Hello,

We are the instrument group of a crop research institute. We need an outdoor gantry that carries a box of sensors over field plots, so that the same plants can be measured every day where they grow. We will build it for our own trials and for partner stations, twelve a year.

Each station has two level concrete strips, 12 m between centres, 1 m wide and 20 m long, with a small connection slab outside one corner. Power there is 380 V three-phase, 12 kW at most.

The box holds a colour camera, a hyperspectral line camera, a thermal camera, a lidar and lighting. Please allow 200 kg of payload, because the instruments change. We need:

- at least 13.5 m of travel along the strips and 8 m across, both at 9 m/min or more
- the box's underside anywhere from 0.7 to 2.3 m above the ground, with everything that hangs there clear of a 1.8 m crop when raised, at 4 m/min or more
- a return to any spot within 5 mm.

The site permit allows 6 m of height. Nothing fixed beside the plots may stand higher than 0.3 m, as it would shade the edge rows; the supply point at the end is exempt. The strips were designed for 10 t in all.

It works unattended in rain and dust, from -10 to 45 °C and in wind up to 10 m/s. It must stand through 30 m/s when idle. People walk on the strips, so it must stop for them, and anyone on the ground must be able to stop it by hand. Our technicians need safe access to whatever sits up high.

Our fabricator builds steelwork and machinery. It has welding, cutting, forming, machining and painting, and it regularly buys castings, forgings, mouldings, extrusions, gears, motion parts and electronics.

Kind regards,
Field Instruments Group

## Design

**What the field asks of the machine**

The load on the column is 200 kg of payload plus the box and its guides. I estimate 128 kg for box and lower column, 100 kg for the moving stage above, and 281 kg for trolley and masts. That puts 709 kg on the bridge.

Wind sizes the travel axis. Seen along the strips, the gantry shows about 14 m². With a drag factor of 1.5 that gives 1.3 kN at 10 m/s and 12 kN at 30 m/s.

**Ground rails, because of the shade rule**

Rails on posts would need only a light bridge, but they would stand metres high beside the plots all year. The limit is 0.3 m. A portal on ground rails leaves only the track there: the rail head is at 120 mm and the end stops are 230 mm high.

The track is five 3.9 m modules a side. Each is a folded bed, a 60 x 80 tube and a 120 x 35 flat. Slotted anchor holes and levelling nuts take up the concrete's errors before grouting. The rails have 3 mm gaps and slide on dowels.

**A slot through the bridge**

The column runs between two girders, which keeps its load central. Each girder is a 150 x 450 x 6 tube in S355. Half of 709 kg is 3.5 kN at midspan, so over 12 m it sags FL³/48EI = 3.9 mm.

Broad-flange beams of the same depth weigh 171 kg/m against 52 kg/m. They would add almost 3 t and break the 10 t limit. Lighter I-beams would fit it, but an open section twists easily.

The slot has a price: nothing can tie the girders together where the column travels, so the bridge twists somewhat when the head is pushed. Travel and cross therefore start and stop over at least 1 s. Four cranked knee braces stiffen the portal across the field, in pairs that leave room for the column to pass.

**Getting low without standing tall**

A one-piece column that reaches from the bridge to the lowest box position is about 3.7 m long. Raised by the 1.6 m that the brief asks for, its top would stand near 6.4 m, over the permit. The column therefore telescopes. Fixed masts carry a middle stage, and a sleeve runs outside that stage.

A 32 x 10 ball screw moves the stage 1,340 mm. Two 5 mm wire ropes move the sleeve half as far again, so the head travels 2,010 mm between buffers. The force at the screw is (100 + 1.5 x 328) x 9.81 = 5.8 kN. The drive is rated for 8 kN there.

The screw hangs from its thrust bearings, so the load keeps it in tension. The reducer is keyed straight onto it, with no belt between brake and load. Each rope fall carries 3.2 kN / 4 = 0.8 kN. A load cell on each rope stops the lift when the rope is slack or overloaded. If both ropes fail, the sleeve can drop up to 670 mm onto its end buffers. At 328 x 9.81 x 0.67 = 2.2 kJ its small rubbers will not stop the fall, so either rope must hold the sleeve alone. It then carries 3.2 kN / 2 = 1.6 kN per fall, and 5 mm stainless rope breaks at about 12 kN; that it holds when the other one parts is to be tested.

**Keeping a 12 m portal square**

Driving one side alone would drag the other leg behind. Only the two driven wheels on the right rail guide, with 1.5 mm each way over a 3.4 m wheelbase. That still allows 3 / 3,400 x 12,000 = 11 mm of skew at the far leg. So all four carrying wheels are driven, and each leg reads its own barcode tape and has an undriven measuring wheel.

The left wheels float 13 mm each way on the rail as the portal spreads under load and heat. The measuring wheel's axle floats in slots, so it takes no weight off the driven wheels.

Travel needs about 0.9 kN to accelerate 5.6 t, 0.6 kN to roll and 1.3 kN against wind: 2.8 kN. Four wheels held to 120 N m at a 125 mm radius give 3.84 kN. The 1.5 kW motors have far more torque than that, and the drives limit it.

The 200:1 reduction would allow 11.8 m/min; the axis is set to 10. Wheels are turned from 42CrMo4. At about 15 kN each, line contact on the 120 mm rail gives roughly 190 MPa.

**Crossing on one straight track**

The trolley has four rollers in two channel tracks. Side rollers straddle the near track only, so the spacing of the two tracks need not be exact. Counter-rollers under the top flanges stop the trolley lifting off.

A pinion under a rack gives 60 N m / 30 mm = 2 kN. About 0.4 kN is needed for starting, rolling and wind on the column. A toothed belt would need no rack seats, but a span of over 9 m stretches, and the 5 mm return matters more.

**The sensor box and its weather**

The instruments stand on a 10 mm aluminium plate hung on four posts, so both shells come off without disturbing them. A folded roof overhangs the seams. Pockets behind the vents lead rain out again. Aluminium cladding on the bridge has 3 mm gaps: a 3.44 m panel grows about 1.9 mm more than the steel over 50 K.

**Made by saw, laser and brake**

At twelve a year no part justifies a mould or pattern. The frame is sawn tube and laser-cut plate in S355, welded and then painted. The saw takes 6 m, so each girder is three lengths. Guide rails sit on seats milled after welding, and shims suit each carriage to its tube. Servos, reducers, screw, guides, racks, chains and electronics are bought, except the head's trigger board.

**Power and cables**

The feed enters at a pedestal, runs in an energy chain beside the right rail, and climbs inside the post to a cabinet between the girders. A second chain serves the trolley. A hanging 56 mm chain loop feeds the head.

**Assembly and service**

1. The track is set, anchored and grouted.
2. The legs stand on the rails, then the bridge is bolted and dowelled on and the braces follow.
3. The trolley enters from one end. Cladding and cabinet go on.
4. The column, built on the bench, is lowered through the trolley. The sleeve is then hung in its ropes, and the head comes last.

A ladder leads up toward the deck, with its top rung 0.6 m below it. A handrail 547 mm above the deck would be no guard, so both stand at 1.1 m, on posts 1,375 mm apart with a knee rail halfway up. A push of 0.4 kN at the top bends a post with 0.4 kN m, about 90 MPa. The M8 bolts below are up to 3.2 m apart and clamp only the kick rail's lower wall, 3 mm thick. If one bolt took the whole push, it would load that wall with 0.4 kN m / 30 mm = 13 kN. Even spread over 100 mm of rail, that bends the 54 mm wide wall to 13 kN x 54 mm / 8 / 150 mm³ = 590 MPa, beyond the yield of S355. A thick plate must carry each bolt's pull to the rail's sides. How far the rail then gives is to be tested. The slot and the bridge's ends are open, so work there needs a harness on the lifeline.

**Check against the brief**

- Travel: met, 15.35 m between limit cams at 10 m/min, against 13.5 m at 9 m/min.
- Cross: met, 9.3 m between limit cams at 10 m/min, against 8 m at 9 m/min.
- Box height: met, underside from about 0.64 m to 2.58 m between the switches (asked: 0.7 to 2.3 m).
- Crop clearance: met by the box and its cable loop, about 2.05 m. The cable loop, not the box, is then the lower of the two. The stop wires hang at 1.9 m and weigh about 0.04 kg/m. Drawn tight with 150 N they sag 0.4 x 11.6² / (8 x 150) = 45 mm, which leaves 55 mm above the crop. Whether they keep that tension is to be tested.
- Lift speed: met, 50 mm/s x 1.5 = 4.5 m/min (asked: 4).
- Payload 200 kg: met on lift force (5.8 of 8 kN) with the load centred. Off centre it is to be tested, and so is the sensor plate, which would sag by several millimetres between its four posts.
- Return within 5 mm: missed over the full range of temperature. The bridge grows away from the guided right rail, at the far end of the cross travel by 12e-6 x 10.8 m x 55 K = 7 mm. The controller must correct for this from a temperature sensor on the girders, which isn't in the model yet. The rest is to be tested, bridge twist included.
- Height: met, 5.83 m of 6 m at the handrails. Fixed parts beside the plots: met, 0.23 m of 0.3 m. Grout may take 50 mm of the rest, as it also lifts the box's lowest position.
- Strips: met. Bed and cable trough stay within 1 m of width and the track is 19.5 m long.
- Mass: met by estimate, 8.4 t from adding up the pieces, or 8.6 t of the 10 t with payload. To be weighed.
- Power: met, 8 kW of motors and under 1 kW of electronics, for 12 kW.
- Rain, dust and temperature: to be tested.
- Working wind: met on drive force (2.8 of 3.84 kN). From 12 m/s the gantry parks itself.
- Storm: met only when parked and pinned. Each 25 mm pin takes 6 kN at a 25 mm lever, about 100 MPa or half its yield, and someone must drop it by hand. Tipping takes 5.6 t x 9.81 x 1.7 m = 93 kN m; 12 kN at bridge height, 4.5 m, gives 54. Elsewhere the target is missed: there are no rail clamps, and the brakes hold to an estimated 23 m/s. Each leg needs a rail clamp that springs shut without power and holds 9 kN, half as much again as its 6 kN share of the estimated wind. On the left leg it must float 13 mm each way, as the wheels do. Its seat under the sill has to be worked out.
- People: the hand stop is met for everyone who can reach 1.9 m. It is missed for shorter people in the plots, who need a radio stop button to carry. Buttons stand on the legs and the pedestal, but from the middle of the plots the nearest is 6 m away. So a stop wire runs from leg to leg at 1.9 m on each side of the box's path, and nobody under the bridge is more than 0.86 m from one. Pulled 0.31 m aside at midspan, a wire lengthens by 2 x 0.31² / 11.6 = 17 mm, and the switch at each of its ends trips at 8 mm. The trolley's weight tilts each leg by about 1 mm per metre, which takes 2.5 mm of that. Whether wind trips the switches, and whether the smallest technician reaches the wires, is to be tested. Radars look along the rails from each sill end; stopping distance is to be tested. They do not watch the head's path over the plots, so there stopping for people is missed. The box needs a touch-sensitive bumper round its lower rim and round the roof, which juts out furthest. It must stop every axis, with more give than the stopping distance, and still pass between the knee braces. Its depth can be set once that distance is measured.
- Safe access: missed. Once their fixings are stronger, the handrails guard both long sides at 1.1 m above the deck (4.73 + 1.1 = 5.83 m, within the permit). But the last step up from the ladder is 0.6 m, the bridge's ends are open, and only the near deck has a lifeline for a harness. Rails must close the ends but for a gate at the ladder; as the handrails' corners are bent, these rails need corner posts of their own. The slot stays open, so the far deck needs its own lifeline, above the cable chain; whether a harness stops a fall short of the ground is to be checked on both decks. The ladder stands under the bridge's end, so it must move outward to take rungs up to deck level, a rung below its lowest at 0.87 m, and a fall-arrest rail.

The model that follows does not have the rail clamps, the bumper, the radio stop, the stronger handrail fixings, the closed ends, the far lifeline or the new ladder yet. All of them protect people, so each one holds up its release.

design.py (build123d, millimetres) builds the pieces and their assembly, and ends with product, the parts list, where each made piece names the folder of its shop programs. Part 1 of 6:

FILE: design.py
"""Field rail gantry for crop phenotyping: travel along the rails (y), cross along the bridge (x), lift (z)."""
import math
from functools import cache

from build123d import *


def box(w, h, wall, r=None):
    return {"type": "box", "w": w, "h": h, "wall": wall, "r": r or 2 * wall}


def flat(w, h):
    return {"type": "rect", "w": w, "h": h}


def pipe(d, wall):
    return {"type": "tube", "d": d, "wall": wall}


def tan(degrees):
    return math.tan(math.radians(degrees))


def sin(degrees):
    return math.sin(math.radians(degrees))


def cos(degrees):
    return math.cos(math.radians(degrees))


def grid(xs, ys):
    return [(x, y) for x in xs for y in ys]


def both(*sizes):
    return [side * size for size in sizes for side in (-1, 1)]


def row(count, pitch, middle=0):
    return [middle + (k - (count - 1) / 2) * pitch for k in range(count)]


def spread(spots, centres):
    return [(x + u, y + v) for x, y in centres for u, v in spots]


def ring(count, circle, first=0):
    return [(circle / 2 * cos(first + k * 360 / count), circle / 2 * sin(first + k * 360 / count)) for k in range(count)]


# ---- ISO threads and fasteners
PITCH = {3: 0.5, 4: 0.7, 5: 0.8, 6: 1, 8: 1.25, 10: 1.5, 12: 1.75, 16: 2, 20: 2.5}
CLEAR = {3: 3.4, 4: 4.5, 5: 5.5, 6: 6.6, 8: 9, 10: 11, 12: 13.5, 16: 17.5, 20: 22}
CAP_HEAD = {3: (5.5, 2.5), 4: (7, 3), 5: (8.5, 4), 6: (10, 5), 8: (13, 6), 10: (16, 8)}  # ISO 4762: head, key
BUTTON_HEAD = {5: (9.5, 2.75, 3), 6: (10.5, 3.3, 4), 8: (14, 4.4, 5)}  # ISO 7380: head, height, key
HEXAGON = {5: (8, 3.5, 4.7), 6: (10, 4, 5.2), 8: (13, 5.3, 6.8), 10: (16, 6.4, 8.4), 12: (18, 7.5, 10.8), 16: (24, 10, 14.8), 20: (30, 12.5, 18)}  # flats, bolt head, nut
WASHER = {10: (10.5, 20, 2), 16: (17, 30, 3), 20: (21, 37, 3)}  # ISO 7089
BEARINGS = {"6202": (15, 21.4, 35, 11), "6204": (20, 28.6, 47, 14), "6205": (25, 33.6, 52, 15), "7205": (25, 36, 52, 15), "22210": (50, 64, 90, 28)}  # bore, inner ring, outside, width; all sealed
BORE_CLIPS = {35: (37, 1.5, 1.6, (3.4, 5.4, 6.8)), 47: (49.5, 1.75, 1.85, (4.4, 6.4, 7.3)), 52: (55, 2, 2.15, (4.7, 6.7, 7.6))}  # DIN 472: groove, ring, groove width, (back, lug, gap)
SHAFT_CLIPS = {20: (19, 1.2, 1.3, (2.6, 4, 3.6)), 25: (23.9, 1.2, 1.3, (3, 4.4, 4.2))}  # DIN 471, likewise
SENSOR_D, SENSOR_PITCH, SENSOR_L, SENSOR_NUT = 18, 1, 50, (24, 4)  # inductive limit switch M18 x 1
GLANDS = {16: (20, 4.5, 10), 25: (30, 9, 17)}  # cable glands M16 and M25: flats, thinnest and thickest cable
GLAND_PITCH, GLAND_THREAD, GLAND_H, GLAND_NUT_T = 1.5, 10, 28, 5
WELD_NUTS = {8: (14, 6.5), 12: (19, 10)}  # DIN 929
LEAD_IN, WHEEL_GRIP, FOOT_GRIP = 1, 0.04, 0.01  # seats P7 and K7, where no circlip holds the outer ring

# ---- Track
GAUGE = 12000
TRACK_L, TRACK_COUNT, TRACK_START = 3900, 5, -8900
TRACK_END = TRACK_START + TRACK_COUNT * TRACK_L
TRACK_MIDDLE = (TRACK_START + TRACK_END) / 2
RAIL_GAP, JOINT_DOWEL_X, JOINT_DEPTHS, JOINT_BORE = 3, 35, (17, 20), 16.07  # each length grows into its gap, sliding on its neighbour's two dowels
RAIL_L = TRACK_L - RAIL_GAP
BED_T, BED_FLOOR, BED_W, BED_H = 5, 560, 640, 50
ANCHOR_D, ANCHOR_SLOT, ANCHOR_X, ANCHOR_YS = 18, 42, 220, row(7, 600)  # M16 anchors: the gauge is set in the slots and the height by levelling nuts, then the bed is grouted
BEARER, RAIL = box(60, 80, 5), flat(120, 35)
RAIL_TOP = BED_T + BEARER["h"] + RAIL["h"]
STOP_W, STOP_H, STOP_T, BUFFER_Z = 130, 230, 15, 190  # end stops
BIG_BUFFER, BUFFER, SMALL_BUFFER = (75, 50, 12, 37), (40, 40, 8, 23), (30, 20, 8, 20)  # diameter, height, thread, stud
CAM_L, CAM_W, CAM_T, CAM_X, CAM_YS, CAM_GAP = 300, 50, 6, -175, (-6780, 8870), 4  # limit switch cams
TAPE_W, TAPE_T, TAPE_Z = 47, 1, 45  # barcode tape
TROUGH_X, TROUGH_END_Y, TROUGH_ANCHOR_YS, ANCHOR_ACCESS_D = 5575, 15, ANCHOR_YS[::2], 30
TROUGH_ANCHOR_D, TROUGH_SINK_D = 8, 12  # countersunk concrete screws of 6, flush with the floor that the chain lies on

# ---- Pedestal beyond the near end of the track, outside all that moves
PEDESTAL, PEDESTAL_AT, PEDESTAL_L, PEDESTAL_CAP_T, PEDESTAL_HOLE_D = box(80, 80, 4), (6700, -9050), 2000, 10, 25
PEDESTAL_FOOT, PEDESTAL_FOOT_T, PEDESTAL_ANCHORS = 250, 10, grid(both(90), both(90))
CONDUIT, CONDUIT_L = pipe(40, 3), 1000
FIELD_BOX, FIELD_BOX_Z, FIELD_BOX_EAR, FIELD_BOX_SCREWS = (200, 300, 140), 1200, (50, 3), grid((0,), both(165))
WIND_SENSOR, WIND_SENSOR_STUD = (140, 160), (16, 10)

# ---- Sill and wheels
SILL_L, SILL_W, SILL_TOP, SILL_BOTTOM = 3880, 250, 700, 450
SILL_T = 6
RIB = box(45, 70, 4)
SILL_OUT = SILL_W / 2 + RIB["w"]
HOUSING_Y, IDLER_HOUSING_L, HOUSING_BOTTOM, ARCH_Z = 1450, 750, 170, 325
CHEEK_T, CHEEK_X = 12, 150
COVER_T, COVER_SCREW_ZS = 10, (230, 400)
LUG_W, LUG_H, LUG_Z = 24, 50, 657
LUG_X = SILL_W / 2 - SILL_T - LUG_W / 2
WHEEL_Y, TREAD_D, FLANGE_D, WHEEL_W = 1700, 250, 278, 176
GUIDE_TREAD, FLOAT_TREAD = 123, 146  # the two driven wheels on the right rail guide; the others leave room for the portal's spread under the trolley and in heat
AXLE_SLOT, AXLE_FLOAT = 50.6, 4  # the measuring wheel rides on its own weight, so that the driven wheels carry the gantry
WHEEL_Z = RAIL_TOP + TREAD_D / 2
HUB_D, HUB_W, SPIGOT_D, SPIGOT_W, WHEEL_BORE = 160, 197, 120, 220, 80
SPROCKET_HOLES, BEARING_SPAN = ring(6, 140), SPIGOT_W - 2 * BEARINGS["22210"][3]
AXLE_D, AXLE_L, AXLE_PLAY, AXLE_LEAD = 50, 364, 0.04, 0.4
SPACER_D, SPACER_BORE, SPACER_L = 60, 50.5, 39.7
KEEP_L, KEEP_W, KEEP_T, KEEP_PITCH, KEEP_SINK, KEEP_SLOT = 100, 30, 8, 70, 8, 8.5  # axle holder DIN 15058
KEEP_PLAY = 0.3
KEEP_Y = AXLE_D / 2 - KEEP_SINK + KEEP_PLAY + KEEP_W / 2
GUARD_Y, GUARD_T, GUARD_H = 1927, 25, 40  # it meets the buffer with 10 kN
WALL_BOTTOM = RAIL_TOP + 15  # the housings' inner walls keep feet out of the wheels' nips
SWEEPER_W, SWEEPER_T, SWEEPER_SCREW_X, CLAMP_W, CLAMP_H, CLAMP_T = 150, 8, 60, 296, 160, 6  # the sweeper's clamp also shuts the arch ahead of wheel and chain
RADAR, RADAR_Z, SOCKET_HOLE_D = (70, 70, 25), 275, 16  # a safety radar looks along the rail from each end of a sill
HOOK_T, HOOK_X, HOOK_W, HOOK_TIP, HOOK_TOE, HOOK_GAP, HOOK_SCREW_XS = 12, 76, 48, 46, 25, 2, (88, 112)  # a pair round the rail at each end of a sill
STORM_Y, STORM_Z, STORM_CASE, STORM_FLANGE, STORM_PIN, STORM_STROKE, STORM_KNOB = -310, 230, (44, 120), (96, 8), 25, 40, (40, 25)  # storm bolts
STORM_SCREWS, STORM_X = grid(both(35), both(40)), CHEEK_X + CHEEK_T + STORM_CASE[0] / 2
STORM_SOCKET, STORM_NOTCH, PARK = (200, 155, 25), (30, 40), -6700  # and where the gantry parks
SILL_WINDOW, FLOOR_HOLE_D, FLOOR_HOLE_Y = (130, 260), 80, 290  # cable ways

# ---- Travel drive, four times: servo, 100:1 bevel reducer, 2:1 roller chain
CHAIN_PITCH, CHAIN_LINKS, CHAIN_TEETH, CHAIN_CENTRES = 19.05, 58, (15, 30), 335.05  # ISO 606 12B-1
ROLLER_D, CHAIN_INSIDE, CHAIN_PLATE, CHAIN_H, TOOTH_W = 12.07, 11.68, 1.9, 16.13, 11.1
CHAIN_X = HUB_W / 2 + TOOTH_W / 2
SPROCKET_HUB_D, SPROCKET_L, SPROCKET_SCREW_Z = 69, 35, 18
DRIVE_Z, DRIVE_X = 560, 68
DRIVE_Y = WHEEL_Y - math.sqrt(CHAIN_CENTRES ** 2 - (DRIVE_Z - WHEEL_Z) ** 2)
BRACKET_T, BRACKET_BEND, BRACKET_L, BRACKET_DROP, BRACKET_REACH = 10, 20, 170, 70, 115
BRACKET_HOLES, BRACKET_SLOT = grid((-90, -40), both(50)), 30
BIG_SERVO = dict(frame=130, pilot=110, circle=145, screw=8, flange=12, shaft=22, shaft_l=55, key=35, length=215)
SMALL_SERVO = dict(frame=80, pilot=70, circle=90, screw=6, flange=8, shaft=19, shaft_l=35, key=19, length=170)
BEVEL = dict(frame=115, pilot=90, circle=130, screw=8, shaft=30, shaft_l=42, journal=40, axis=115, input=125, ratio=100)
PLANET = dict(frame=90, pilot=60, circle=100, screw=8, shaft=22, shaft_l=50, journal=35, shoulder=10, length=130)
HYPOID = dict(frame=100, pilot=52, circle=110, screw=8, flange=10, shaft=22, shaft_l=60, journal=40, body=90, axis=45, input=100)
CROSS_RATIO, LIFT_RATIO = 50, 10
BIG_KEY, KEY = (8, 7, 25, 4), (6, 6, 28, 3.5)  # DIN 6885: width, height, length, depth in the shaft
PLUG_D, PLUG_L, PLUG_RISE, PLUG_BACK = 23, 60, 26, 45  # M23 hybrid plug

# ---- Readers in the middle housing and the tow arm
READER_PLATE_T, READER_PLATE_YS, READER_PLATE_ZS = 8, (150, 366), (20, 310)
READER_PLATE_SCREWS = grid((180, 350), (190,))
READER_SIZE, READER_AT = (100, 90, 45), (315, 68)
HUB_BOX_SIZE, HUB_BOX_AT = (150, 30, 20), (265, 275)
TRAVEL_SENSOR_AT = (195, 42)
READ_HEAD_SIZE, READ_HEAD_AT = (50, 30, 40), (0, 345)
MAGNET_RING_D, MAGNET_RING_T = 210, 10
TOW_T, TOW_W, TOW_Y, TOW_Z, TOW_RISE, TOW_HOLE_Z, GROMMET_HOLE = 6, 90, -200, 190, 140, 250, 50
TOW_SCREWS, GROMMET = grid(both(25), (115,)), (5, 3)  # a grommet's wall and lip

# ---- Leg
POST, POST_TOP = box(200, 400, 6), 4270
CAP_SIZE, CAP_T, CAP_BOLTS, CAP_DOWELS = (340, 480), 20, grid(both(135), both(70, 190)), grid(both(135), (0,))
DOWEL_D, DOWEL_L = 16, 35
STRUT, STRUT_LEAN, STRUT_FOOT_Y = box(150, 100, 4), 24, 1420
COLLAR, COLLAR_TAB, COLLAR_TOP = box(180, 100, 4), box(70, 100, 4), 2538
COLLAR_CAP_W, COLLAR_CAP_YS, COLLAR_CAP_T = 240, (430, 690), 20
BRACE, BRACE_Y, BRACE_ANGLE, BRACE_HEEL_X, BRACE_KNEE_X, BRACE_X, BRACE_TOP = box(100, 100, 4), 540, 53.5, 6116, 5640, 4575, 4390
BRACE_FOOT_L, BRACE_FOOT_T, BRACE_FOOT_BOLTS, BRACE_LID_T = 220, 12, grid(both(85), both(80)), 4
BRACE_Z = COLLAR_TOP + COLLAR_CAP_T + BRACE_FOOT_T + BRACE["h"] / 2
BRACE_KNEE_Z = BRACE_Z + (BRACE_KNEE_X - BRACE_X) * tan(BRACE_ANGLE)
PAD_L, PAD_X, PAD_T, PAD_BOLTS = 250, 4500, 20, grid((-90, -25), both(26))
BRACE_SEAT, BRACE_SEAT_L, DRAIN_D = box(PAD_L, 200, 8), 200, 20
STOP_BOX, STOP_BOX_H, STOP_BOX_Z, STOP_BOX_SCREWS, STOP_BOX_HOLE = 68, 53, 1500, [(-27, -24), (27, 24)], 20  # stop buttons
BEACON_Z, BEACON_LENS = 2000, (44, 40)  # warns before each start
WIRE_Z, WIRE_D, WIRE_LUG, WIRE_LUG_T, PULL_SWITCH, PULL_SOCKET_X = 1900, 4, (160, 60), 10, (120, 40, 40), -25  # stop wires from leg to leg, with a switch at each end
WIRE_Y = STRUT_FOOT_Y - (WIRE_Z - SILL_TOP) * tan(STRUT_LEAN)

# ---- Ladder
STILE, LADDER_X, STILE_YS, STILE_TOPS = box(40, 30, 2.5), -6204, (-775, -35), (4470, 4220)
RUNG, RUNG_ZS = pipe(25, 4), row(10, 360, 2490)
LADDER_FOOT, LADDER_FOOT_T, LADDER_STAY_ZS = (90, 50), 8, (2100, 3900)
LADDER_LUG, LADDER_LUG_T, LADDER_BOLT_Z, TUBE_PLUG = (30, 190), 6, 4590, (3, 14)

# ---- Bridge
BRIDGE_L, BRIDGE_W = 12440, 1600
GIRDER, GIRDER_Y, GIRDER_BOTTOM = box(150, 450, 6, 40), 325, 4230
GIRDER_MIDDLE_L = 6000  # three lengths butt-welded, as the saw takes 6 m
GIRDER_END_L = (BRIDGE_L - GIRDER_MIDDLE_L) / 2
GIRDER_DRAIN_D = 12  # at midspan, where each girder lies lowest
GIRDER_TOP, GIRDER_Z = GIRDER_BOTTOM + GIRDER["h"], GIRDER_BOTTOM + GIRDER["h"] / 2
SLOT_Y, GIRDER_OUT = GIRDER_Y - GIRDER["w"] / 2, GIRDER_Y + GIRDER["w"] / 2
# Saddles and brace seats are welded on with the girders sagging on trestles at the gauge, so that the legs stand plumb under the bridge's weight.
SADDLE_L, SADDLE_T, TIE = 440, 15, box(50, 250, 6)
CURB_H, SADDLE_DRAIN_D, SADDLE_DRAIN_Y, LEG_LID, LEG_LID_T = 30, 14, 222, (436, 498), 2  # keep rain out of the posts
TIE_X, SADDLE_Z = (SADDLE_L - TIE["w"]) / 2, POST_TOP + CAP_T
TIE_TOP, TIE_SCREW_Y = SADDLE_Z + SADDLE_T + TIE["h"], 200
END_PLATE_T = 4
OUTRIGGER, OUTRIGGER_TIP, OUTRIGGER_MITRE = box(250, 50, 5), 794, 15  # tacked with the handrail as their jig
FASCIA_T, FASCIA_BEND, FASCIA_TOP, FASCIA_BOTTOM, FASCIA_BEVEL, FASCIA_LIP, FASCIA_GAP = 2, 5, 4730, 4476, 70, 120, 3
FASCIA_SCREW_YS = (450, 690)
END_PANEL_L = BRIDGE_L - 2 * PAD_X
MIDDLE_PANEL_L = BRIDGE_L / 2 - END_PANEL_L
PANEL_MARGIN = 120
PANEL_GAP = 3  # the aluminium fascia and deck panels grow into it in heat
PANELS = {"end": (END_PANEL_L, PAD_X), "middle": (MIDDLE_PANEL_L, MIDDLE_PANEL_L / 2)}  # length, middle
DECK_T, DECK_Y = 3, 345
DECK_TOP = FASCIA_TOP + DECK_T
STRINGER, STRINGER_Y, DECK_SCREW_XS = box(80, 40, 3), 545, row(5, 600)  # under the middle of each deck
EYE_Y, EYE, EYE_COLLAR, EYE_STUD, LIFELINE_D = 708, (54, 30), (30, 10), (12, 22), 8  # anchor eyes and their lifeline, behind the near kick rail
HANDRAIL, HANDRAIL_TOP, HANDRAIL_BEND, HANDRAIL_TAIL = box(60, 60, 3), DECK_TOP + 1100, 240, 250  # the slot and the bridge's ends are open: work there needs a harness on the lifeline
HANDRAIL_Y, KICK_TOP = (BRIDGE_W - HANDRAIL["w"]) / 2, DECK_TOP + HANDRAIL["h"]
HOOP_X, HOOP_Z = (BRIDGE_L - HANDRAIL["w"]) / 2, HANDRAIL_TOP - HANDRAIL["h"] / 2
TOP_RAIL_L = HOOP_X - HANDRAIL_BEND - HANDRAIL_TAIL
RAIL_SPACER, RAIL_SPACER_L = pipe(16, 3), HANDRAIL["h"] - HANDRAIL["wall"]
RAIL_POST, RAIL_POST_XS = box(60, 30, 3), row(8, 1375)  # on the kick rail, clear of its bolts; the knee rail runs along their inner faces
KNEE_RAIL, KNEE_RAIL_Z, KNEE_RAIL_MIDDLE_L = box(30, 30, 3), DECK_TOP + 550, 6000
KNEE_RAIL_END_L = BRIDGE_L / 2 - HANDRAIL["w"] - KNEE_RAIL_MIDDLE_L / 2
TRAY_L, TRAY_Y, TRAY_XS, TRAY_END_X, TRAY_GLIDE_L, TRAY_GLIDE_XS = 2770, 630, row(4, 2780), -1300, 2660, (1445, 4115)

# ---- Cross axis: channel tracks, trolley, rack and pinion
TRACK = {"type": "channel", "w": 90, "h": 40, "wall": 6}  # bright drawn
TRACK_Y, CROSS_TRACK_L = 330, 5450
TRACK_TOP = GIRDER_TOP + TRACK["w"]
STOP_BEAM, STOP_BEAM_X, STOP_BEAM_BOLT = {"type": "angle", "w": 60, "h": 60, "wall": 6}, 5380, (35, 307)
CROSS_CAM_XS = (-4870, 4730)
MODULE, PINION_TEETH, BACKLASH, PINION_W, PINION_HUB = 3, 20, 0.3, 30, (38, 11)
RACK_TEETH, RACK_COUNT, RACK_SIDE, RACK_BACK_Z, RACK_SCREWS, RACK_SCREW_DROP, RACK_SINK = 212, 5, 30, 4630, row(8, 250), 11, (14, 9)
RACK_L, RACK_SEAT, RACK_LEAD = RACK_TEETH * MODULE * math.pi, flat(10, 30), 539  # teeth left of the pinion as drawn
# The seats are drilled after welding, from a jig that runs in the near track, and each rack is pinned once its mesh is set.
RACK_SEAT_L, RACK_SEAT_RISE, RACK_PINS = 1995, 5, both(750)
PINION_Z = RACK_BACK_Z - RACK_SIDE + MODULE - MODULE * PINION_TEETH / 2
END_WASHER = (32, 4)
COLUMN_X = -55
SIDE_BAR_XS, SIDE_BAR_Y, SIDE_BAR_T, BAR_H, CROSS_BAR_T = (-380, 530), 262, 20, 90, 15
PLATE_Z, PLATE_T, PLATE_XS, PLATE_SCREW_XS, PLATE_DOWEL_X = 4775, 15, (-440, 740), (-350, -175, 0, 175, 320, 500), 260
PLATE_TOP, PLATE_SCREW_Y, PLATE_DOWEL = PLATE_Z + PLATE_T, SIDE_BAR_Y + SIDE_BAR_T / 2, (10, 30)
STOP_BEAM_BUFFER = (PLATE_Z + PLATE_T / 2 - TRACK_TOP, 200)  # the trolley plate meets each buffer on its axis
PLATE_W, PLATE_HOLE_D, PLATE_HOLE = 576, 40, (260, 60)
PLATE_RIB, PLATE_RIB_X, PLATE_RIB_L = flat(BAR_H, 15), 175, 522
ROLLER_XS, TROLLEY_ROLLER_D, ROLLER_W, ROLLER_GAP, ROLLER_SHOULDER = (-340, 450), 67, 25, 12, (40, 5)
ROLLER_Z = GIRDER_TOP + TRACK["wall"] + TROLLEY_ROLLER_D / 2
STUD_COLLAR_D, STUD_SEAT_L, STUD_NECK_L, STUD_THREAD, STUD_THREAD_L, STUD_RELIEF = 28, 19, 19, 16, 22, (13, 3)
FOLLOWER_D, FOLLOWER_W, FOLLOWER_SIDE, FOLLOWER_COLLAR, FOLLOWER_STUD, FOLLOWER_NUT_T = 35, 18, (27, 0.8), (20, 14), (16, 1.5, 32), 8  # cam follower KRE 35, set by its eccentric collar
FOLLOWER_GAP = 0.1  # takes the drawn channel's tolerance, so the followers idle until a push brings them on
FOLLOWER_REACH = FOLLOWER_D / 2 + FOLLOWER_GAP
COUNTER_XS, COUNTER_Z = (-270, 380), TRACK_TOP - TRACK["wall"] - FOLLOWER_REACH  # under the top flanges, they keep the pinion out of the rack's roots
SIDE_ROLLER_XS, SIDE_ROLLER_YS = (-410, 560), (FOLLOWER_REACH + TRACK["h"] - TRACK_Y, -FOLLOWER_REACH - TRACK_Y)  # they straddle the near track alone, so the gauge of the two is free
PLATE_EAR = (60, 375)
PINION_X, CROSS_FACE_Y = 420, -185
CROSS_BRACKET_H, CROSS_BRACKET_TAIL, CROSS_BRACKET_DROP, CROSS_BRACKET_SCREWS, CROSS_BRACKET_SLOT = 250, 130, 62, (-150, -90), 19
CROSS_BRACKET_SCREW_Z = PLATE_Z - BAR_H / 2
ARM_T, ARM_W, ARM_X, ARM_SCREWS, ARM_START, ARM_STEP, ARM_RISE = 6, 100, 80, grid(both(30), (240,)), 220, 400, 130
CROSS_SENSOR_Y = 318
TROLLEY_HUB_AT = (130, -200)

# ---- Lift: masts, ball screw, middle stage, sleeve
MAST, MAST_XS, MAST_Y, MAST_BOTTOM = box(100, 50, 5), both(50), 105, 3040  # each mast is two tubes side by side
MAST_CAP_T, MAST_CAP_SCREWS, MAST_DRAIN_D = 15, grid(both(25, 75), (0,)), 12
MAST_SENSOR_ZS, MAST_LEAD_Z, MAST_LEAD_D, MAST_GROMMET = (3220, 4580), 3055, 16, (4, 1)
MAST_GLAND_D, MAST_GLANDS = 16, [(MAST_XS[0] + u, MAST_Y) for u in both(18)] + [(MAST_XS[1], MAST_Y), (MAST_XS[0], -MAST_Y)]
BIG_GUIDE = dict(w=23, h=22, waist=16.6, screw=6, sink=9, height=40, gap=5.5, block=(84, 48), holes=(35, 35), tap=6, deep=8, length=1640, count=27, seat=40, drops=(48, 198))  # size 25
SMALL_GUIDE = dict(w=15, h=15, waist=11, screw=4, sink=5.3, height=24, gap=4.3, block=(61, 47), holes=(30, 38), tap=5, deep=8, length=940, count=16, seat=25, drops=(34, 174))  # size 15
GUIDE_PITCH, BIG_GUIDE_Z = 60, 3030  # each rail runs on 30 or more beyond its carriages at the buffers
SEAT_STOCK, SEAT_T = 12, 10  # the rails' seats are milled after welding, and keep a shoulder
SHIM_T = 1  # chosen for each carriage from 0.5 to 1.5 to suit the welded tube
STAGE, STAGE_BEVEL, STAGE_BOTTOM, STAGE_TOP = (310, 400), 40, 2637, 4295
SLEEVE, SLEEVE_BOTTOM, SLEEVE_TOP = (368, 458), 2435, 3370
STAGE_T, STAGE_BEND, STAGE_LIP, SMALL_GUIDE_RISE = 4, 5, 30, 2
STAGE_PAD = (220, 240, 15)  # backs the wall behind each pair of carriages
BEVEL_GAP = SEAT_T + SMALL_GUIDE["height"] + SHIM_T  # the sleeve is guided on two opposite bevels, where the folds stiffen both tubes
SLEEVE_BEVEL = STAGE_BEVEL + (sum(SLEEVE) - sum(STAGE)) / 2 - (BEVEL_GAP + STAGE_T) * math.sqrt(2)
BELLOWS_PLEATS, BELLOWS_DEPTH, BELLOWS_CUFF, BELLOWS_T = 28, 32, 20, 1
SLEEVE_CAP_T, SLEEVE_CAP_GAP, WIPER_T, WIPER_GAP, SLEEVE_DRAIN, SLEEVE_DRAIN_X = 4, 7, 3, 0.3, (12, 20), 60
SLEEVE_FLANGE_T, SLEEVE_WINDOW, HEAD_BOLTS, HEAD_DOWELS, HEAD_DOWEL = 12, (180, 280), grid(both(150), both(75, 150)), grid((0,), both(185)), (8, 24)
LIFT_UP, LIFT_DOWN = 350, 990  # of the middle stage; the head goes half as far again, 2010 in all
SCREW_D, SCREW_LEAD, SCREW_TOP, SCREW_JOURNAL, SCREW_JOURNAL_L, SCREW_TAIL = 32, 10, 4745, 25, 40, 20
NUT_BODY, NUT_L, NUT_FLANGE, NUT_FLAT = 50, 90, (80, 12), 62  # ball nut DIN 69051
NUT_HOLES = [ring(8, 65)[k] for k in (0, 1, 3, 4, 5, 7)]
LOCK_NUT = (38, 7, 1.5)  # KM5
THRUST_D, THRUST_FLANGE, THRUST_SHOULDER, THRUST_SCREWS = 75, (130, 10), (44, 10), ring(4, HYPOID["circle"], 45)
CROSSHEAD_W, CROSSHEAD_H, CROSSHEAD_Z, CROSSHEAD_SCREWS = 100, 60, 4190, grid(both(20), both(15))
CROSSHEAD_L = STAGE[0] - 2 * STAGE_T  # milled to suit the welded tube
FOOT_SIZE, FOOT_T = (200, 260), 25
FOOT_Z = MAST_BOTTOM - MAST_CAP_T - FOOT_T
POST_D, POST_TAP, FOOT_BUFFER_X, TOP_BUFFER_X = 30, 25, 65, 100  # the lift's buffers stand on posts
BUFFER_POST_L = CROSSHEAD_Z - LIFT_DOWN - BUFFER[1] - FOOT_Z - FOOT_T
STOP_LUG, STOP_LUG_T, STOP_LUG_PITCH, CATCH, CATCH_T, CATCH_SCREW_X = flat(25, 28), 20, 25, flat(40, 30), 25, 11  # the sleeve's end stops, on the other two bevels
ROPE_D, SHEAVE_PITCH_D, SHEAVE_D, SHEAVE_W, SHEAVE_SHOULDER, SHEAVE_GAP, ROPE_PLANE, ROPE_GROOVE = 5, 100, 110, 19, (29, 3), 1, 10, 5.4
BUSH_D, BUSH_BORE = 20, 10.5
SHEAVE_X, SHEAVE_RISE, SHEAVE_POST, SHEAVE_POST_T, LOW_SHEAVE_RISE = 70, 35, (60, 90), 12, 65
KEEPER_T, KEEPER_W, KEEPER_H, KEEPER_GAP = 2, 24, 22, 2  # three lugs keep a slack rope in its groove
ROPE_Y, ROPE_X = CROSSHEAD_W / 2 + KEEPER_T + ROPE_PLANE, SHEAVE_X + SHEAVE_PITCH_D / 2
TERMINAL, TERMINAL_THREAD, TERMINAL_IN = (10, 28), 32, 16  # swaged stud M8: body, its length
ADJUSTER_THREAD, ROPE_TAKE_UP = 120, 35  # each rope is set by the nut on top of the crosshead, under the bellows' cuff
LOAD_CELL, LOAD_CELL_STUD = (25, 40), 20  # at each rope's fixed end: slack or overload stops the lift

# ---- Energy chains
LOOP_D, LOOP_XS, LOOP_BOTTOM = 56, (573, 677), 1830
CHAIN_D, CHAIN_W, CHAIN_ROOM, TRAVEL_CHAIN_Y, CROSS_CHAIN_X = 35, 93, (77, 25), 4820, -2640  # the long chains' height, width and inside, and where they turn back
CHAIN_SAG, LEAD_GAP = 1200, 3  # after this length the upper run glides on the lower one
TROUGH_T, TROUGH_H, TROUGH_PLAY, CHANNEL_BEND = 3, 80, 5, 5  # of the trough beside the rail and the tray on the deck
TROUGH_INSIDE = CHAIN_W + TROUGH_PLAY
CHAIN_END_L, CHAIN_TONGUE, CHAIN_END_SCREW_Y = 40, (24, 86, 5), 35
CHAIN_MOUTH = CHAIN_TONGUE[0] / 2 + CHAIN_END_L
LOOP_END, LOOP_END_SCREWS = (64, 100, 36), [(-20, -38), (20, 38)]
LOOP_POST_T, LOOP_POST_H, LOOP_POST_Y, LOOP_POST_FOOT, LOOP_POST_SCREWS, LOOP_HOLE_D = 6, 290, 63, 80, grid(both(18), (95, 127)), 40  # so high that the loop still hangs free with the head at its lowest
LOOP_PAD, LOOP_PAD_Y = (100, 220, 6), 165  # spreads the post's load under the roof

# ---- Cabinet between the girders
CABINET_XS, CABINET_W, CABINET_H, CABINET_T, CABINET_FLOOR_T, CABINET_RIM = (5450, 6218), 470, 260, 2, 4, (15, 10)
LID_SKIRT, LID_GAP, LID_SCREW_YS, LID_GASKET_T, LID_GASKET_ROOM = 24, 0.5, both(150), 5, 3.5  # the foam is squeezed by 30%
LID_BUTTON_D, LID_BUTTON_L, LID_BUTTON_NUT = 22, 45, (28, 5)
AMPLIFIER, AMPLIFIER_X, AMPLIFIER_YS, UNIT_EAR, TERMINAL_BLOCK = (160, 60, 183), 5570, row(6, 72), 14, (30, 16)
FLOOR_GLANDS = [(25, 5900, y) for y in AMPLIFIER_YS[:4]] + [(d, 5980, y) for d, y in zip((16, 25, 16, 16, 16, 16), row(6, 44, 71))]
GLAND_PLATE, GLAND_PLATE_X, GLAND_PLATE_SCREWS, HAND_HOLE = (164, 430), 5940, grid(both(75), row(3, 150)), (132, 404)  # it lifts out, to thread the cables from the posts
WALL_GLANDS, WALL_GLAND_Z = list(zip((25, 25, 16, 16, 16), row(5, 45, 5890))), 4750
EARTH_LUG, CABINET_EARTH = (12, 1, 5, 22), (6042, -20)  # ring, its thickness, barrel, reach
CABINET_FAN_AT, INTAKE, INTAKE_X, INTAKE_LAP = (6100, -155), (30, 400), 5687, 6  # air comes and goes by the floor, out of the rain
CABINET_UNITS = {"Controller": ((70, 130, 100), (6110, 145)), "Safety relay": ((70, 25, 110), (6110, 55)), "Contactor": ((70, 45, 90), (6110, 5)),
                 "Control supply": ((70, 60, 125), (6110, -55)), "Breakers": ((50, 160, 90), (5750, 130))}

# ---- Sensor head
ROOF_XS, ROOF_W, ROOF_H, ROOF_T, ROOF_WINDOW = (-480, 740), 720, 50, 3, (190, 90)
HEAD, HEAD_BEVEL, HEAD_BOTTOM, SHELL_T = (900, 630), 30, 2090, 2
HEAD_TOP = SLEEVE_BOTTOM - ROOF_T
HEAD_PLATE_T, SENSOR_PLATE_T, SHELL_SCREW_XS, DRIVER_HOLE_D = 12, 10, row(4, 250), 5  # a driver reaches the upper screws through the roof's skirt
VENT, VENT_Z, FILTER, FILTER_T = (800, 55), 2325, (820, 75), 5
BAFFLE, STRAP_W, STRAP_NOTCH = (830, 105, 25), 40, (3, 100)  # rain that comes in by a vent or a seam runs out again
HEAD_POSTS = grid(both(400), both(245))  # they carry the sensor plate, so the shells come off for service
ROOF_GLAND_D, ROOF_GLANDS = 16, grid((390,), both(60))
SENSOR_XS = dict(zip(("Thermal camera", "Colour camera", "Spectral camera", "Lidar"), row(4, 170)))
SENSOR_BODIES = {"Thermal camera": (62, 130, 48, 45), "Colour camera": (80, 80, 60, 80), "Spectral camera": (100, 170, 50, 60), "Lidar": (96, 110, 66, 20)}  # side, height, lens, its length
SENSOR_PAD_Y, SENSOR_SCREWS, SENSOR_SCREW_Z, LENS_GAP = 62, grid(both(15), both(15)), 115, 10
MOUNT_T, MOUNT_W, MOUNT_H, MOUNT_FOOT, MOUNT_SCREWS = 4, 70, 145, 45, grid(both(20), (32,))
WINDOW_CLEAR, WINDOW_D, WINDOW_T, GASKET_T, WINDOW_RING_D, WINDOW_RING_T, WINDOW_SCREWS = 70, 82, 3, 2, 108, 7, ring(3, 96, 30)
WINDOW_SEAT = (82.4, 4.6)  # squeezes the gasket by a fifth
LED_BAR, LED_Y, LED_SLOT = (720, 50, 30), 275, (670, 30)
HALOGEN, HALOGEN_AT, HALOGEN_HOLE = (90, 90, 85), [(30, -150), (150, -150)], 52
FAN, FAN_AT, FAN_SCREWS, FAN_SLOT, FAN_SLOT_PITCH, FAN_BORE = (120, 38), [(-365, -150), (365, -150)], grid(both(52.5), both(52.5)), 8, 18, 114
HEAD_EARTH = (395, 120)
HEAD_UNITS = {"Edge computer": ((220, 115, 70), (-200, 178)), "Head supply": ((225, 115, 45), (200, 178))}
BOARD_PORTS = {"supply": (68, 0), "computer": (-60, 38), **{name: (x, 38) for name, x in zip(SENSOR_XS, row(4, 24, 10))},
               **{name: (x, -38) for name, x in zip(("fan 1", "fan 2", "bar 1", "bar 2", "halogen 1", "halogen 2"), row(6, 22))}}
BOARD, BOARD_T, BOARD_CORNER, BOARD_AT, BOARD_HOLES, BOARD_HOLE_D, STANDOFF = (160, 100), 1.6, 3, (-160, -150), grid(both(75), both(45)) + [(0, -45), (10, 45)], 3.2, (5.5, 10, 6)


X, Y, Z = Vector(1, 0, 0), Vector(0, 1, 0), Vector(0, 0, 1)
LOW, HIGH = (Align.CENTER, Align.CENTER, Align.MIN), (Align.CENTER, Align.CENTER, Align.MAX)


def on(origin, z=Z, x=None):
    """A place whose own z and x point as given."""
    return Location(Plane(origin, x_dir=x or (Y if abs(Vector(z).X) > 0.9 else X), z_dir=z))


# ---- Features that many pieces share

def sawn(section, length, start=0, end=0):
    """A length of stock along z, its ends mitred about y."""
    over = section.get("w", 0) * (start != 0 or end != 0)
    with BuildPart() as bar:
        with BuildSketch(Plane.XY.offset(-over)):
            draw_section(section)
        extrude(amount=length + 2 * over)
        if over:
            split(bisect_by=Plane((0, 0, 0), z_dir=(-tan(start), 0, 1)), keep=Keep.TOP)
            split(bisect_by=Plane((0, 0, length), z_dir=(-tan(end), 0, 1)), keep=Keep.BOTTOM)
    return bar.part


def draw_section(section):
    kind, w, h, wall = section["type"], section.get("w"), section.get("h"), section.get("wall")
    if kind == "tube":
        Circle(section["d"] / 2)
        Circle(section["d"] / 2 - wall, mode=Mode.SUBTRACT)
    elif kind == "box":
        RectangleRounded(w, h, section["r"])
        RectangleRounded(w - 2 * wall, h - 2 * wall, section["r"] - wall, mode=Mode.SUBTRACT)
    elif kind == "channel":
        Rectangle(w, h, align=(Align.CENTER, Align.MIN))
        with Locations((0, wall)):
            Rectangle(w - 2 * wall, h, align=(Align.CENTER, Align.MIN), mode=Mode.SUBTRACT)
    elif kind == "angle":
        Polygon((0, 0), (w, 0), (w, wall), (wall, wall), (wall, h), (0, h), align=None)
    else:
        Rectangle(w, h)


def folded(points, t, r, length, plane=Plane.XZ):
    """Sheet of thickness t that lies left of the line through the points, bent at inner radius r, and drawn both ways from the plane."""
    line = [Vector(*p) for p in points]
    ways = [(b - a).normalized() for a, b in zip(line, line[1:])]
    normals = [Z.cross(way) for way in ways]
    other = [p + (a + b) * t / (1 + a.dot(b)) for p, a, b in zip(line, normals[:1] + normals, normals + normals[-1:])]
    with BuildPart() as sheet:
        with BuildSketch(plane) as section:
            Polygon(*(other + line[::-1])[::-1], align=None)
            for k in range(1, len(line) - 1):
                outer, inner = (line[k], other[k]) if ways[k - 1].cross(ways[k]).Z > 0 else (other[k], line[k])
                fillet(section.vertices().sort_by_distance(outer)[0], r + t)
                fillet(section.vertices().sort_by_distance(inner)[0], r)
        extrude(amount=length / 2, both=True)
    return sheet.part


def pan(length, width, height, t):
    """A sheet with four walls folded up from z = 0, its corners relieved."""
    with BuildPart() as tray:
        for across, along, plane in ((length, width, Plane.XZ), (width, length, Plane.YZ)):
            add(folded([(-across / 2, height), (-across / 2, 0), (across / 2, 0), (across / 2, height)], t, t, along - 5 * t, plane))
    return tray.part


def turned(points):
    """A half section (radius, z), revolved about z."""
    with BuildPart() as body:
        with BuildSketch(Plane.XZ):
            Polygon(*points, align=None)
        revolve(axis=Axis.Z)
    return body.part


def bevelled(w, h, bevel):
    """The corners of a rectangle with its corners cut off."""
    x, y = w / 2, h / 2
    return [(x - bevel, -y), (x, bevel - y), (x, y - bevel), (x - bevel, y), (bevel - x, y), (-x, y - bevel), (-x, bevel - y), (bevel - x, -y)]


def inside(size, bevel, t):
    """The outline that lies t inside a bevelled rectangle."""
    return bevelled(size[0] - 2 * t, size[1] - 2 * t, bevel - t * (1 - tan(22.5)))


def circles(d, spots):
    """Holes in the sketch at hand."""
    with Locations(*spots):
        Circle(d / 2, mode=Mode.SUBTRACT)


def holes(d, depth, places):
    """Holes in the part at hand, from each place down its own z."""
    with Locations(*places):
        Cylinder(d / 2, depth, align=HIGH, mode=Mode.SUBTRACT)


def blind(d, depth, places, thread=True):
    """Blind holes: tapped or reamed to the depth, and drilled on beyond it."""
    core, more = (d - PITCH[d], 3 * PITCH[d]) if thread else (d - 0.2, 1)
    with Locations(*places):
        add(turned([(0, 0), (0, -depth - more - core / 2 / tan(59)), (core / 2, -depth - more), (core / 2, -depth), (d / 2, -depth), (d / 2, 0)]), mode=Mode.SUBTRACT)


def keyway(d, key, middle):
    """A shaft's keyway toward +x."""
    with BuildSketch(Plane((d / 2 - key[3], 0, middle), x_dir=Z, z_dir=X)) as seat:
        SlotOverall(key[2], key[0])
    extrude(seat.sketch, amount=key[1], mode=Mode.SUBTRACT)


def keyed_bore(d, key, start, length):
    with Locations((0, 0, start)):
        Cylinder(d / 2, length, align=LOW, mode=Mode.SUBTRACT)
        Box(d / 2 + key[1] - key[3] + 0.3, key[0], length, align=(Align.MIN, Align.CENTER, Align.MIN), mode=Mode.SUBTRACT)


def plate(w, h, t, corner=0, *patterns):
    """A rectangular plate on z = 0 with patterns (diameter, spots) of through holes."""
    with BuildPart() as part:
        with BuildSketch():
            RectangleRounded(w, h, corner) if corner else Rectangle(w, h)
            for d, spots in patterns:
                circles(d, spots)
        extrude(amount=t)
    return part.part


def channel(length):
    """Guides a gliding energy chain."""
    x = TROUGH_INSIDE / 2 + TROUGH_T
    return folded([(-x, TROUGH_H), (-x, 0), (x, 0), (x, TROUGH_H)], TROUGH_T, CHANNEL_BEND, length)


def round_post(length):
    with BuildPart() as post:
        Cylinder(POST_D / 2, length, align=LOW)
        blind(8, POST_TAP, [on((0, 0, 0), -Z), on((0, 0, length))])
    return post.part


# ---- Track

def make_track_bed():
    lip = BED_H - BED_T
    with BuildPart() as bed:
        add(folded([(-BED_W / 2, lip), (-BED_FLOOR / 2, lip), (-BED_FLOOR / 2, 0), (BED_FLOOR / 2, 0), (BED_FLOOR / 2, lip), (BED_W / 2, lip)], BED_T, BED_T, RAIL_L))
        with BuildSketch():
            with Locations(*grid(both(ANCHOR_X), ANCHOR_YS)):
                SlotOverall(ANCHOR_SLOT, ANCHOR_D)
        extrude(amount=BED_T, mode=Mode.SUBTRACT)
    return bed.part


def make_rail_bearer():
    return sawn(BEARER, RAIL_L)


def make_rail():
    with BuildPart() as rail:
        add(sawn(RAIL, RAIL_L))
        holes(DOWEL_D, JOINT_DEPTHS[0], [(x, 0, RAIL_L) for x in both(JOINT_DOWEL_X)])
        holes(JOINT_BORE, JOINT_DEPTHS[1], [on((x, 0, 0), -Z) for x in both(JOINT_DOWEL_X)])
    return rail.part


def make_end_stop():
    return plate(STOP_W, STOP_H, STOP_T, 8, (BIG_BUFFER[2], [(0, BUFFER_Z - STOP_H / 2)]))


def make_limit_cam():
    return plate(CAM_L, CAM_W, CAM_T, 2)


def make_storm_socket():
    length, height, t = STORM_SOCKET
    with BuildPart() as socket:
        with BuildSketch() as outline:
            Polygon((-length / 2, 0), (length / 2, 0), (length / 4, height), (-length / 4, height), align=None)
            with Locations((0, height)):
                Rectangle(*STORM_NOTCH, align=(Align.CENTER, Align.MAX), mode=Mode.SUBTRACT)
            fillet(outline.vertices().filter_by(lambda corner: corner.Y > 1), 5)
        extrude(amount=t)
    return socket.part


def make_cable_trough():
    with BuildPart() as trough:
        add(channel(TRACK_L))
        holes(5, TROUGH_T, [(x, TROUGH_END_Y, TROUGH_T) for x in both(CHAIN_END_SCREW_Y)])
        with Locations(*[(0, y, TROUGH_T) for y in TROUGH_ANCHOR_YS]):
            CounterSinkHole(TROUGH_ANCHOR_D / 2, TROUGH_SINK_D / 2, TROUGH_T, counter_sink_angle=90)
    return trough.part


def make_trough_glide():
    """Carries the chain's upper run beyond its fixed end, and covers the feed."""
    return plate(TROUGH_INSIDE, TRACK_L / 2 - TROUGH_PLAY, TROUGH_T, 0, (ANCHOR_ACCESS_D, [(0, y - TRACK_L / 4) for y in TROUGH_ANCHOR_YS if y > 0]))


def pedestal_face(z):
    return on((PEDESTAL["w"] / 2, 0, z - PEDESTAL_FOOT_T), X)


def make_pedestal():
    wall = PEDESTAL["wall"]
    with BuildPart() as post:
        add(sawn(PEDESTAL, PEDESTAL_L))
        holes(PEDESTAL_HOLE_D, wall, [pedestal_face(FIELD_BOX_Z)])
        holes(CONDUIT["d"] - 2 * CONDUIT["wall"], wall, [on((-PEDESTAL["w"] / 2, 0, CONDUIT["d"] / 2), -X)])
        holes(6, wall, [pedestal_face(FIELD_BOX_Z) * Pos(*p) for p in FIELD_BOX_SCREWS])
        holes(4, wall, [pedestal_face(STOP_BOX_Z) * Pos(*p) for p in STOP_BOX_SCREWS])
        holes(STOP_BOX_HOLE, wall, [pedestal_face(STOP_BOX_Z)])
    return post.part


def make_pedestal_foot():
    return plate(PEDESTAL_FOOT, PEDESTAL_FOOT, PEDESTAL_FOOT_T, 10, (ANCHOR_D, PEDESTAL_ANCHORS), (DRAIN_D, [(0, 0)]))


def make_pedestal_cap():
    return plate(PEDESTAL["w"], PEDESTAL["h"], PEDESTAL_CAP_T, PEDESTAL["r"], (WIND_SENSOR_STUD[0], [(0, 0)]))


def make_feed_conduit():
    return sawn(CONDUIT, CONDUIT_L)


# ---- Sill: drawn about the rail's middle, with z from the ground

def make_sill_top():
    with BuildPart() as top:
        with BuildSketch():
            Rectangle(SILL_W, SILL_L)
            RectangleRounded(*SILL_WINDOW, 30, mode=Mode.SUBTRACT)
            with Locations(*[(end * (DRIVE_X + u), end * (DRIVE_Y + v)) for end in (-1, 1) for u, v in BRACKET_HOLES]):
                SlotOverall(BRACKET_SLOT, CLEAR[10], rotation=90, mode=Mode.SUBTRACT)  # for the chain's tension
        extrude(amount=SILL_T)
    return top.part


def make_sill_web():
    return plate(SILL_L, SILL_TOP - SILL_BOTTOM - 2 * SILL_T, SILL_T)


def make_sill_floor():
    return plate(SILL_W, 2 * HOUSING_Y, SILL_T, 0, (FLOOR_HOLE_D, grid((0,), both(FLOOR_HOLE_Y))))


def make_sill_rib():
    return sawn(RIB, SILL_L)


def cheek(start, end, *patterns, floating=False):
    """A wheel housing's side plate about the axle: x along the rail, y up."""
    with BuildPart() as side:
        with BuildSketch():
            with Locations((start, HOUSING_BOTTOM - WHEEL_Z)):
                Rectangle(end - start, SILL_BOTTOM - HOUSING_BOTTOM, align=(Align.MIN, Align.MIN))
            if floating:
                SlotOverall(AXLE_D - AXLE_PLAY + 2 * AXLE_FLOAT, AXLE_SLOT, rotation=90, mode=Mode.SUBTRACT)
            else:
                circles(AXLE_D, [(0, 0)])
            circles(10, grid((-KEEP_Y,), both(KEEP_PITCH / 2)))
            for d, spots in patterns:
                circles(d, [(y, z - WHEEL_Z) for y, z in spots])
        extrude(amount=CHEEK_T)
    return side.part


def make_wheel_cheek():
    with BuildPart() as side:
        add(cheek(HOUSING_Y - WHEEL_Y, SILL_L / 2 - WHEEL_Y))
        blind(6, 12, [on((SILL_L / 2 - WHEEL_Y, z - WHEEL_Z, CHEEK_T / 2), X) for z in COVER_SCREW_ZS])
    return side.part


def middle_cheek(*patterns):
    return cheek(-IDLER_HOUSING_L / 2, IDLER_HOUSING_L / 2, (10, spread(STORM_SCREWS, [(STORM_Y, STORM_Z)])), (SOCKET_HOLE_D, [(STORM_Y, STORM_Z)]), *patterns, floating=True)


def make_idler_cheek():
    return middle_cheek()


def unit_screws(size, at):
    """Where a unit's two screws stand, near the ends of its length."""
    return [(at[0] + u, at[1]) for u in both(size[0] / 2 - 8)]


def make_reader_cheek():
    return middle_cheek((CLEAR[8], READER_PLATE_SCREWS), (CLEAR[5], unit_screws(READ_HEAD_SIZE, READ_HEAD_AT)),
                        (8, [(TOW_Y + u, TOW_Z + v) for u, v in TOW_SCREWS]), (GROMMET_HOLE + 4 * GROMMET[1], [(TOW_Y, TOW_HOLE_Z)]))


def make_housing_wall():
    return plate(2 * CHEEK_X, SILL_BOTTOM - WALL_BOTTOM, SILL_T)


def make_rail_guard():
    return plate(2 * CHEEK_X, GUARD_H, GUARD_T, 0, (CLEAR[6], grid(both(SWEEPER_SCREW_X), (0,))), (8, grid(both(*HOOK_SCREW_XS), (0,))))


def make_cover_lug():
    return plate(LUG_W, LUG_H, CHEEK_T, 0, (6, [(0, 0)]))


COVER_SCREWS = grid(both(CHEEK_X + CHEEK_T / 2), COVER_SCREW_ZS) + grid(both(LUG_X), (LUG_Z,))


def make_sill_cover():
    groove = SILL_TOP - SILL_BOTTOM - 2 * RIB["h"]
    with BuildPart() as cover:
        with BuildSketch() as outline:
            with Locations((0, HOUSING_BOTTOM)):
                Rectangle(2 * SILL_OUT, SILL_TOP - HOUSING_BOTTOM, align=(Align.CENTER, Align.MIN))
                Rectangle(SILL_W, ARCH_Z - HOUSING_BOTTOM, align=(Align.CENTER, Align.MIN), mode=Mode.SUBTRACT)
            with Locations(*grid(both(SILL_OUT), ((SILL_TOP + SILL_BOTTOM) / 2,))):
                Rectangle(2 * RIB["w"], groove, mode=Mode.SUBTRACT)
            fillet(outline.vertices(), 5)
            circles(CLEAR[6], COVER_SCREWS)
        extrude(amount=COVER_T)
    return cover.part


SWEEPER_H = HOUSING_BOTTOM + GUARD_H - RAIL_TOP - 1


def make_rail_sweeper():
    return plate(SWEEPER_W, SWEEPER_H, SWEEPER_T, 2, (SWEEPER_T, grid(both(SWEEPER_SCREW_X), ((SWEEPER_H - GUARD_H) / 2,))))


CLAMP_Z = HOUSING_BOTTOM + CLAMP_H / 2


def make_sweeper_clamp():
    radar = (0, RADAR_Z - CLAMP_Z)
    return plate(CLAMP_W, CLAMP_H, CLAMP_T, 2, (6, grid(both(SWEEPER_SCREW_X), (BUFFER_Z - CLAMP_Z,))), (4, unit_screws(RADAR, radar)), (SOCKET_HOLE_D, [radar]))

def make_storm_hook():
    under, top, back = RAIL_TOP - RAIL["h"] - HOOK_GAP, HOUSING_BOTTOM + GUARD_H, HOOK_X + HOOK_W
    with BuildPart() as hook:
        with BuildSketch() as outline:
            Polygon((HOOK_TIP, under), (HOOK_TIP, under - HOOK_TOE), (back, under - HOOK_TOE), (back, top), (HOOK_X, top), (HOOK_X, under), align=None)
            fillet(outline.vertices().sort_by_distance((HOOK_TIP, under))[1:], 6)
            circles(CLEAR[8], grid(HOOK_SCREW_XS, (BUFFER_Z,)))
        extrude(amount=HOOK_T)
    return hook.part


def wheel(tread_w):
    tread, flange, seat, width = TREAD_D / 2, FLANGE_D / 2, (BEARINGS["22210"][2] - WHEEL_GRIP) / 2, BEARINGS["22210"][3]
    rim, hub, end, c = WHEEL_W / 2, HUB_W / 2, SPIGOT_W / 2, LEAD_IN
    outer = [(tread, tread_w / 2), (flange - 2 * c, tread_w / 2), (flange, tread_w / 2 + 2 * c), (flange, rim - 3 * c), (flange - 3 * c, rim), (HUB_D / 2, rim), (HUB_D / 2, hub),
             (SPIGOT_D / 2, hub), (SPIGOT_D / 2, end - c), (SPIGOT_D / 2 - c, end)]
    half = outer + [(seat + c, end), (seat, end - c), (seat, end - width), (WHEEL_BORE / 2, end - width)]
    with BuildPart() as body:
        add(turned(half + [(r, -z) for r, z in half[::-1]]))
        blind(8, 18, [(x, y, HUB_W / 2) for x, y in SPROCKET_HOLES])
    return body.part


def make_guide_wheel():
    return wheel(GUIDE_TREAD)


def make_floating_wheel():
    return wheel(FLOAT_TREAD)


AXLE_PROFILE = [((AXLE_D - AXLE_PLAY) / 2 - less, side * (AXLE_L / 2 - back)) for side in (-1, 1) for less, back in ((AXLE_LEAD, 0), (0, 2 * LEAD_IN))[::-side]]


def make_wheel_axle():
    with BuildPart() as axle:
        add(turned([(0, -AXLE_L / 2), *AXLE_PROFILE, (0, AXLE_L / 2)]))
        with Locations(*[(KEEP_SINK - AXLE_D / 2, 0, z) for z in both(CHEEK_X + CHEEK_T + KEEP_T / 2)]):
            Box(AXLE_D, AXLE_D, KEEP_SLOT, align=(Align.MAX, Align.CENTER, Align.CENTER), mode=Mode.SUBTRACT)
    return axle.part


def sleeve_ring(d, bore, length, edge):
    with BuildPart() as part:
        Cylinder(d / 2, length, align=LOW)
        Cylinder(bore / 2, length, align=LOW, mode=Mode.SUBTRACT)
        chamfer(part.edges().filter_by(GeomType.CIRCLE).group_by(Axis.Z)[-1], edge)
    return part.part


def make_wheel_spacer():
    return sleeve_ring(SPACER_D, SPACER_BORE, SPACER_L, LEAD_IN / 2)


def make_bearing_spacer():
    return sleeve_ring(SPACER_D, SPACER_BORE, BEARING_SPAN, LEAD_IN / 2)


def make_keep_plate():
    return plate(KEEP_W, KEEP_L, KEEP_T, 3, (CLEAR[10], grid((0,), both(KEEP_PITCH / 2))))


def make_drive_bracket():
    """About the reducer's output face, whose shaft points along x."""
    top = SILL_TOP - SILL_T - DRIVE_Z
    with BuildPart() as bracket:
        add(folded([(BRACKET_T, -BRACKET_DROP), (BRACKET_T, top), (-BRACKET_REACH, top)], BRACKET_T, BRACKET_BEND, BRACKET_L))
        holes(BEVEL["pilot"] + 0.5, BRACKET_T, [on((BRACKET_T, 0, 0), X)])
        holes(CLEAR[8], BRACKET_T, [on((BRACKET_T, y, z), X) for y, z in ring(4, BEVEL["circle"], 45)])
        holes(10, BRACKET_T, [(x, y, top) for x, y in BRACKET_HOLES])
    return bracket.part


def make_reader_plate():
    (y0, y1), (z0, z1) = READER_PLATE_YS, READER_PLATE_ZS
    with BuildPart() as part:
        with BuildSketch():
            with Locations(((y0 + y1) / 2, (z0 + z1) / 2)):
                RectangleRounded(y1 - y0, z1 - z0, 8)
            circles(8, READER_PLATE_SCREWS)
            circles(CLEAR[5], unit_screws(READER_SIZE, READER_AT))
            circles(4, unit_screws(HUB_BOX_SIZE, HUB_BOX_AT))
            circles(SENSOR_D + 0.5, [TRAVEL_SENSOR_AT])
        extrude(amount=READER_PLATE_T)
    return part.part


TOW_REACH = GAUGE / 2 - CHEEK_X - CHEEK_T - TROUGH_X
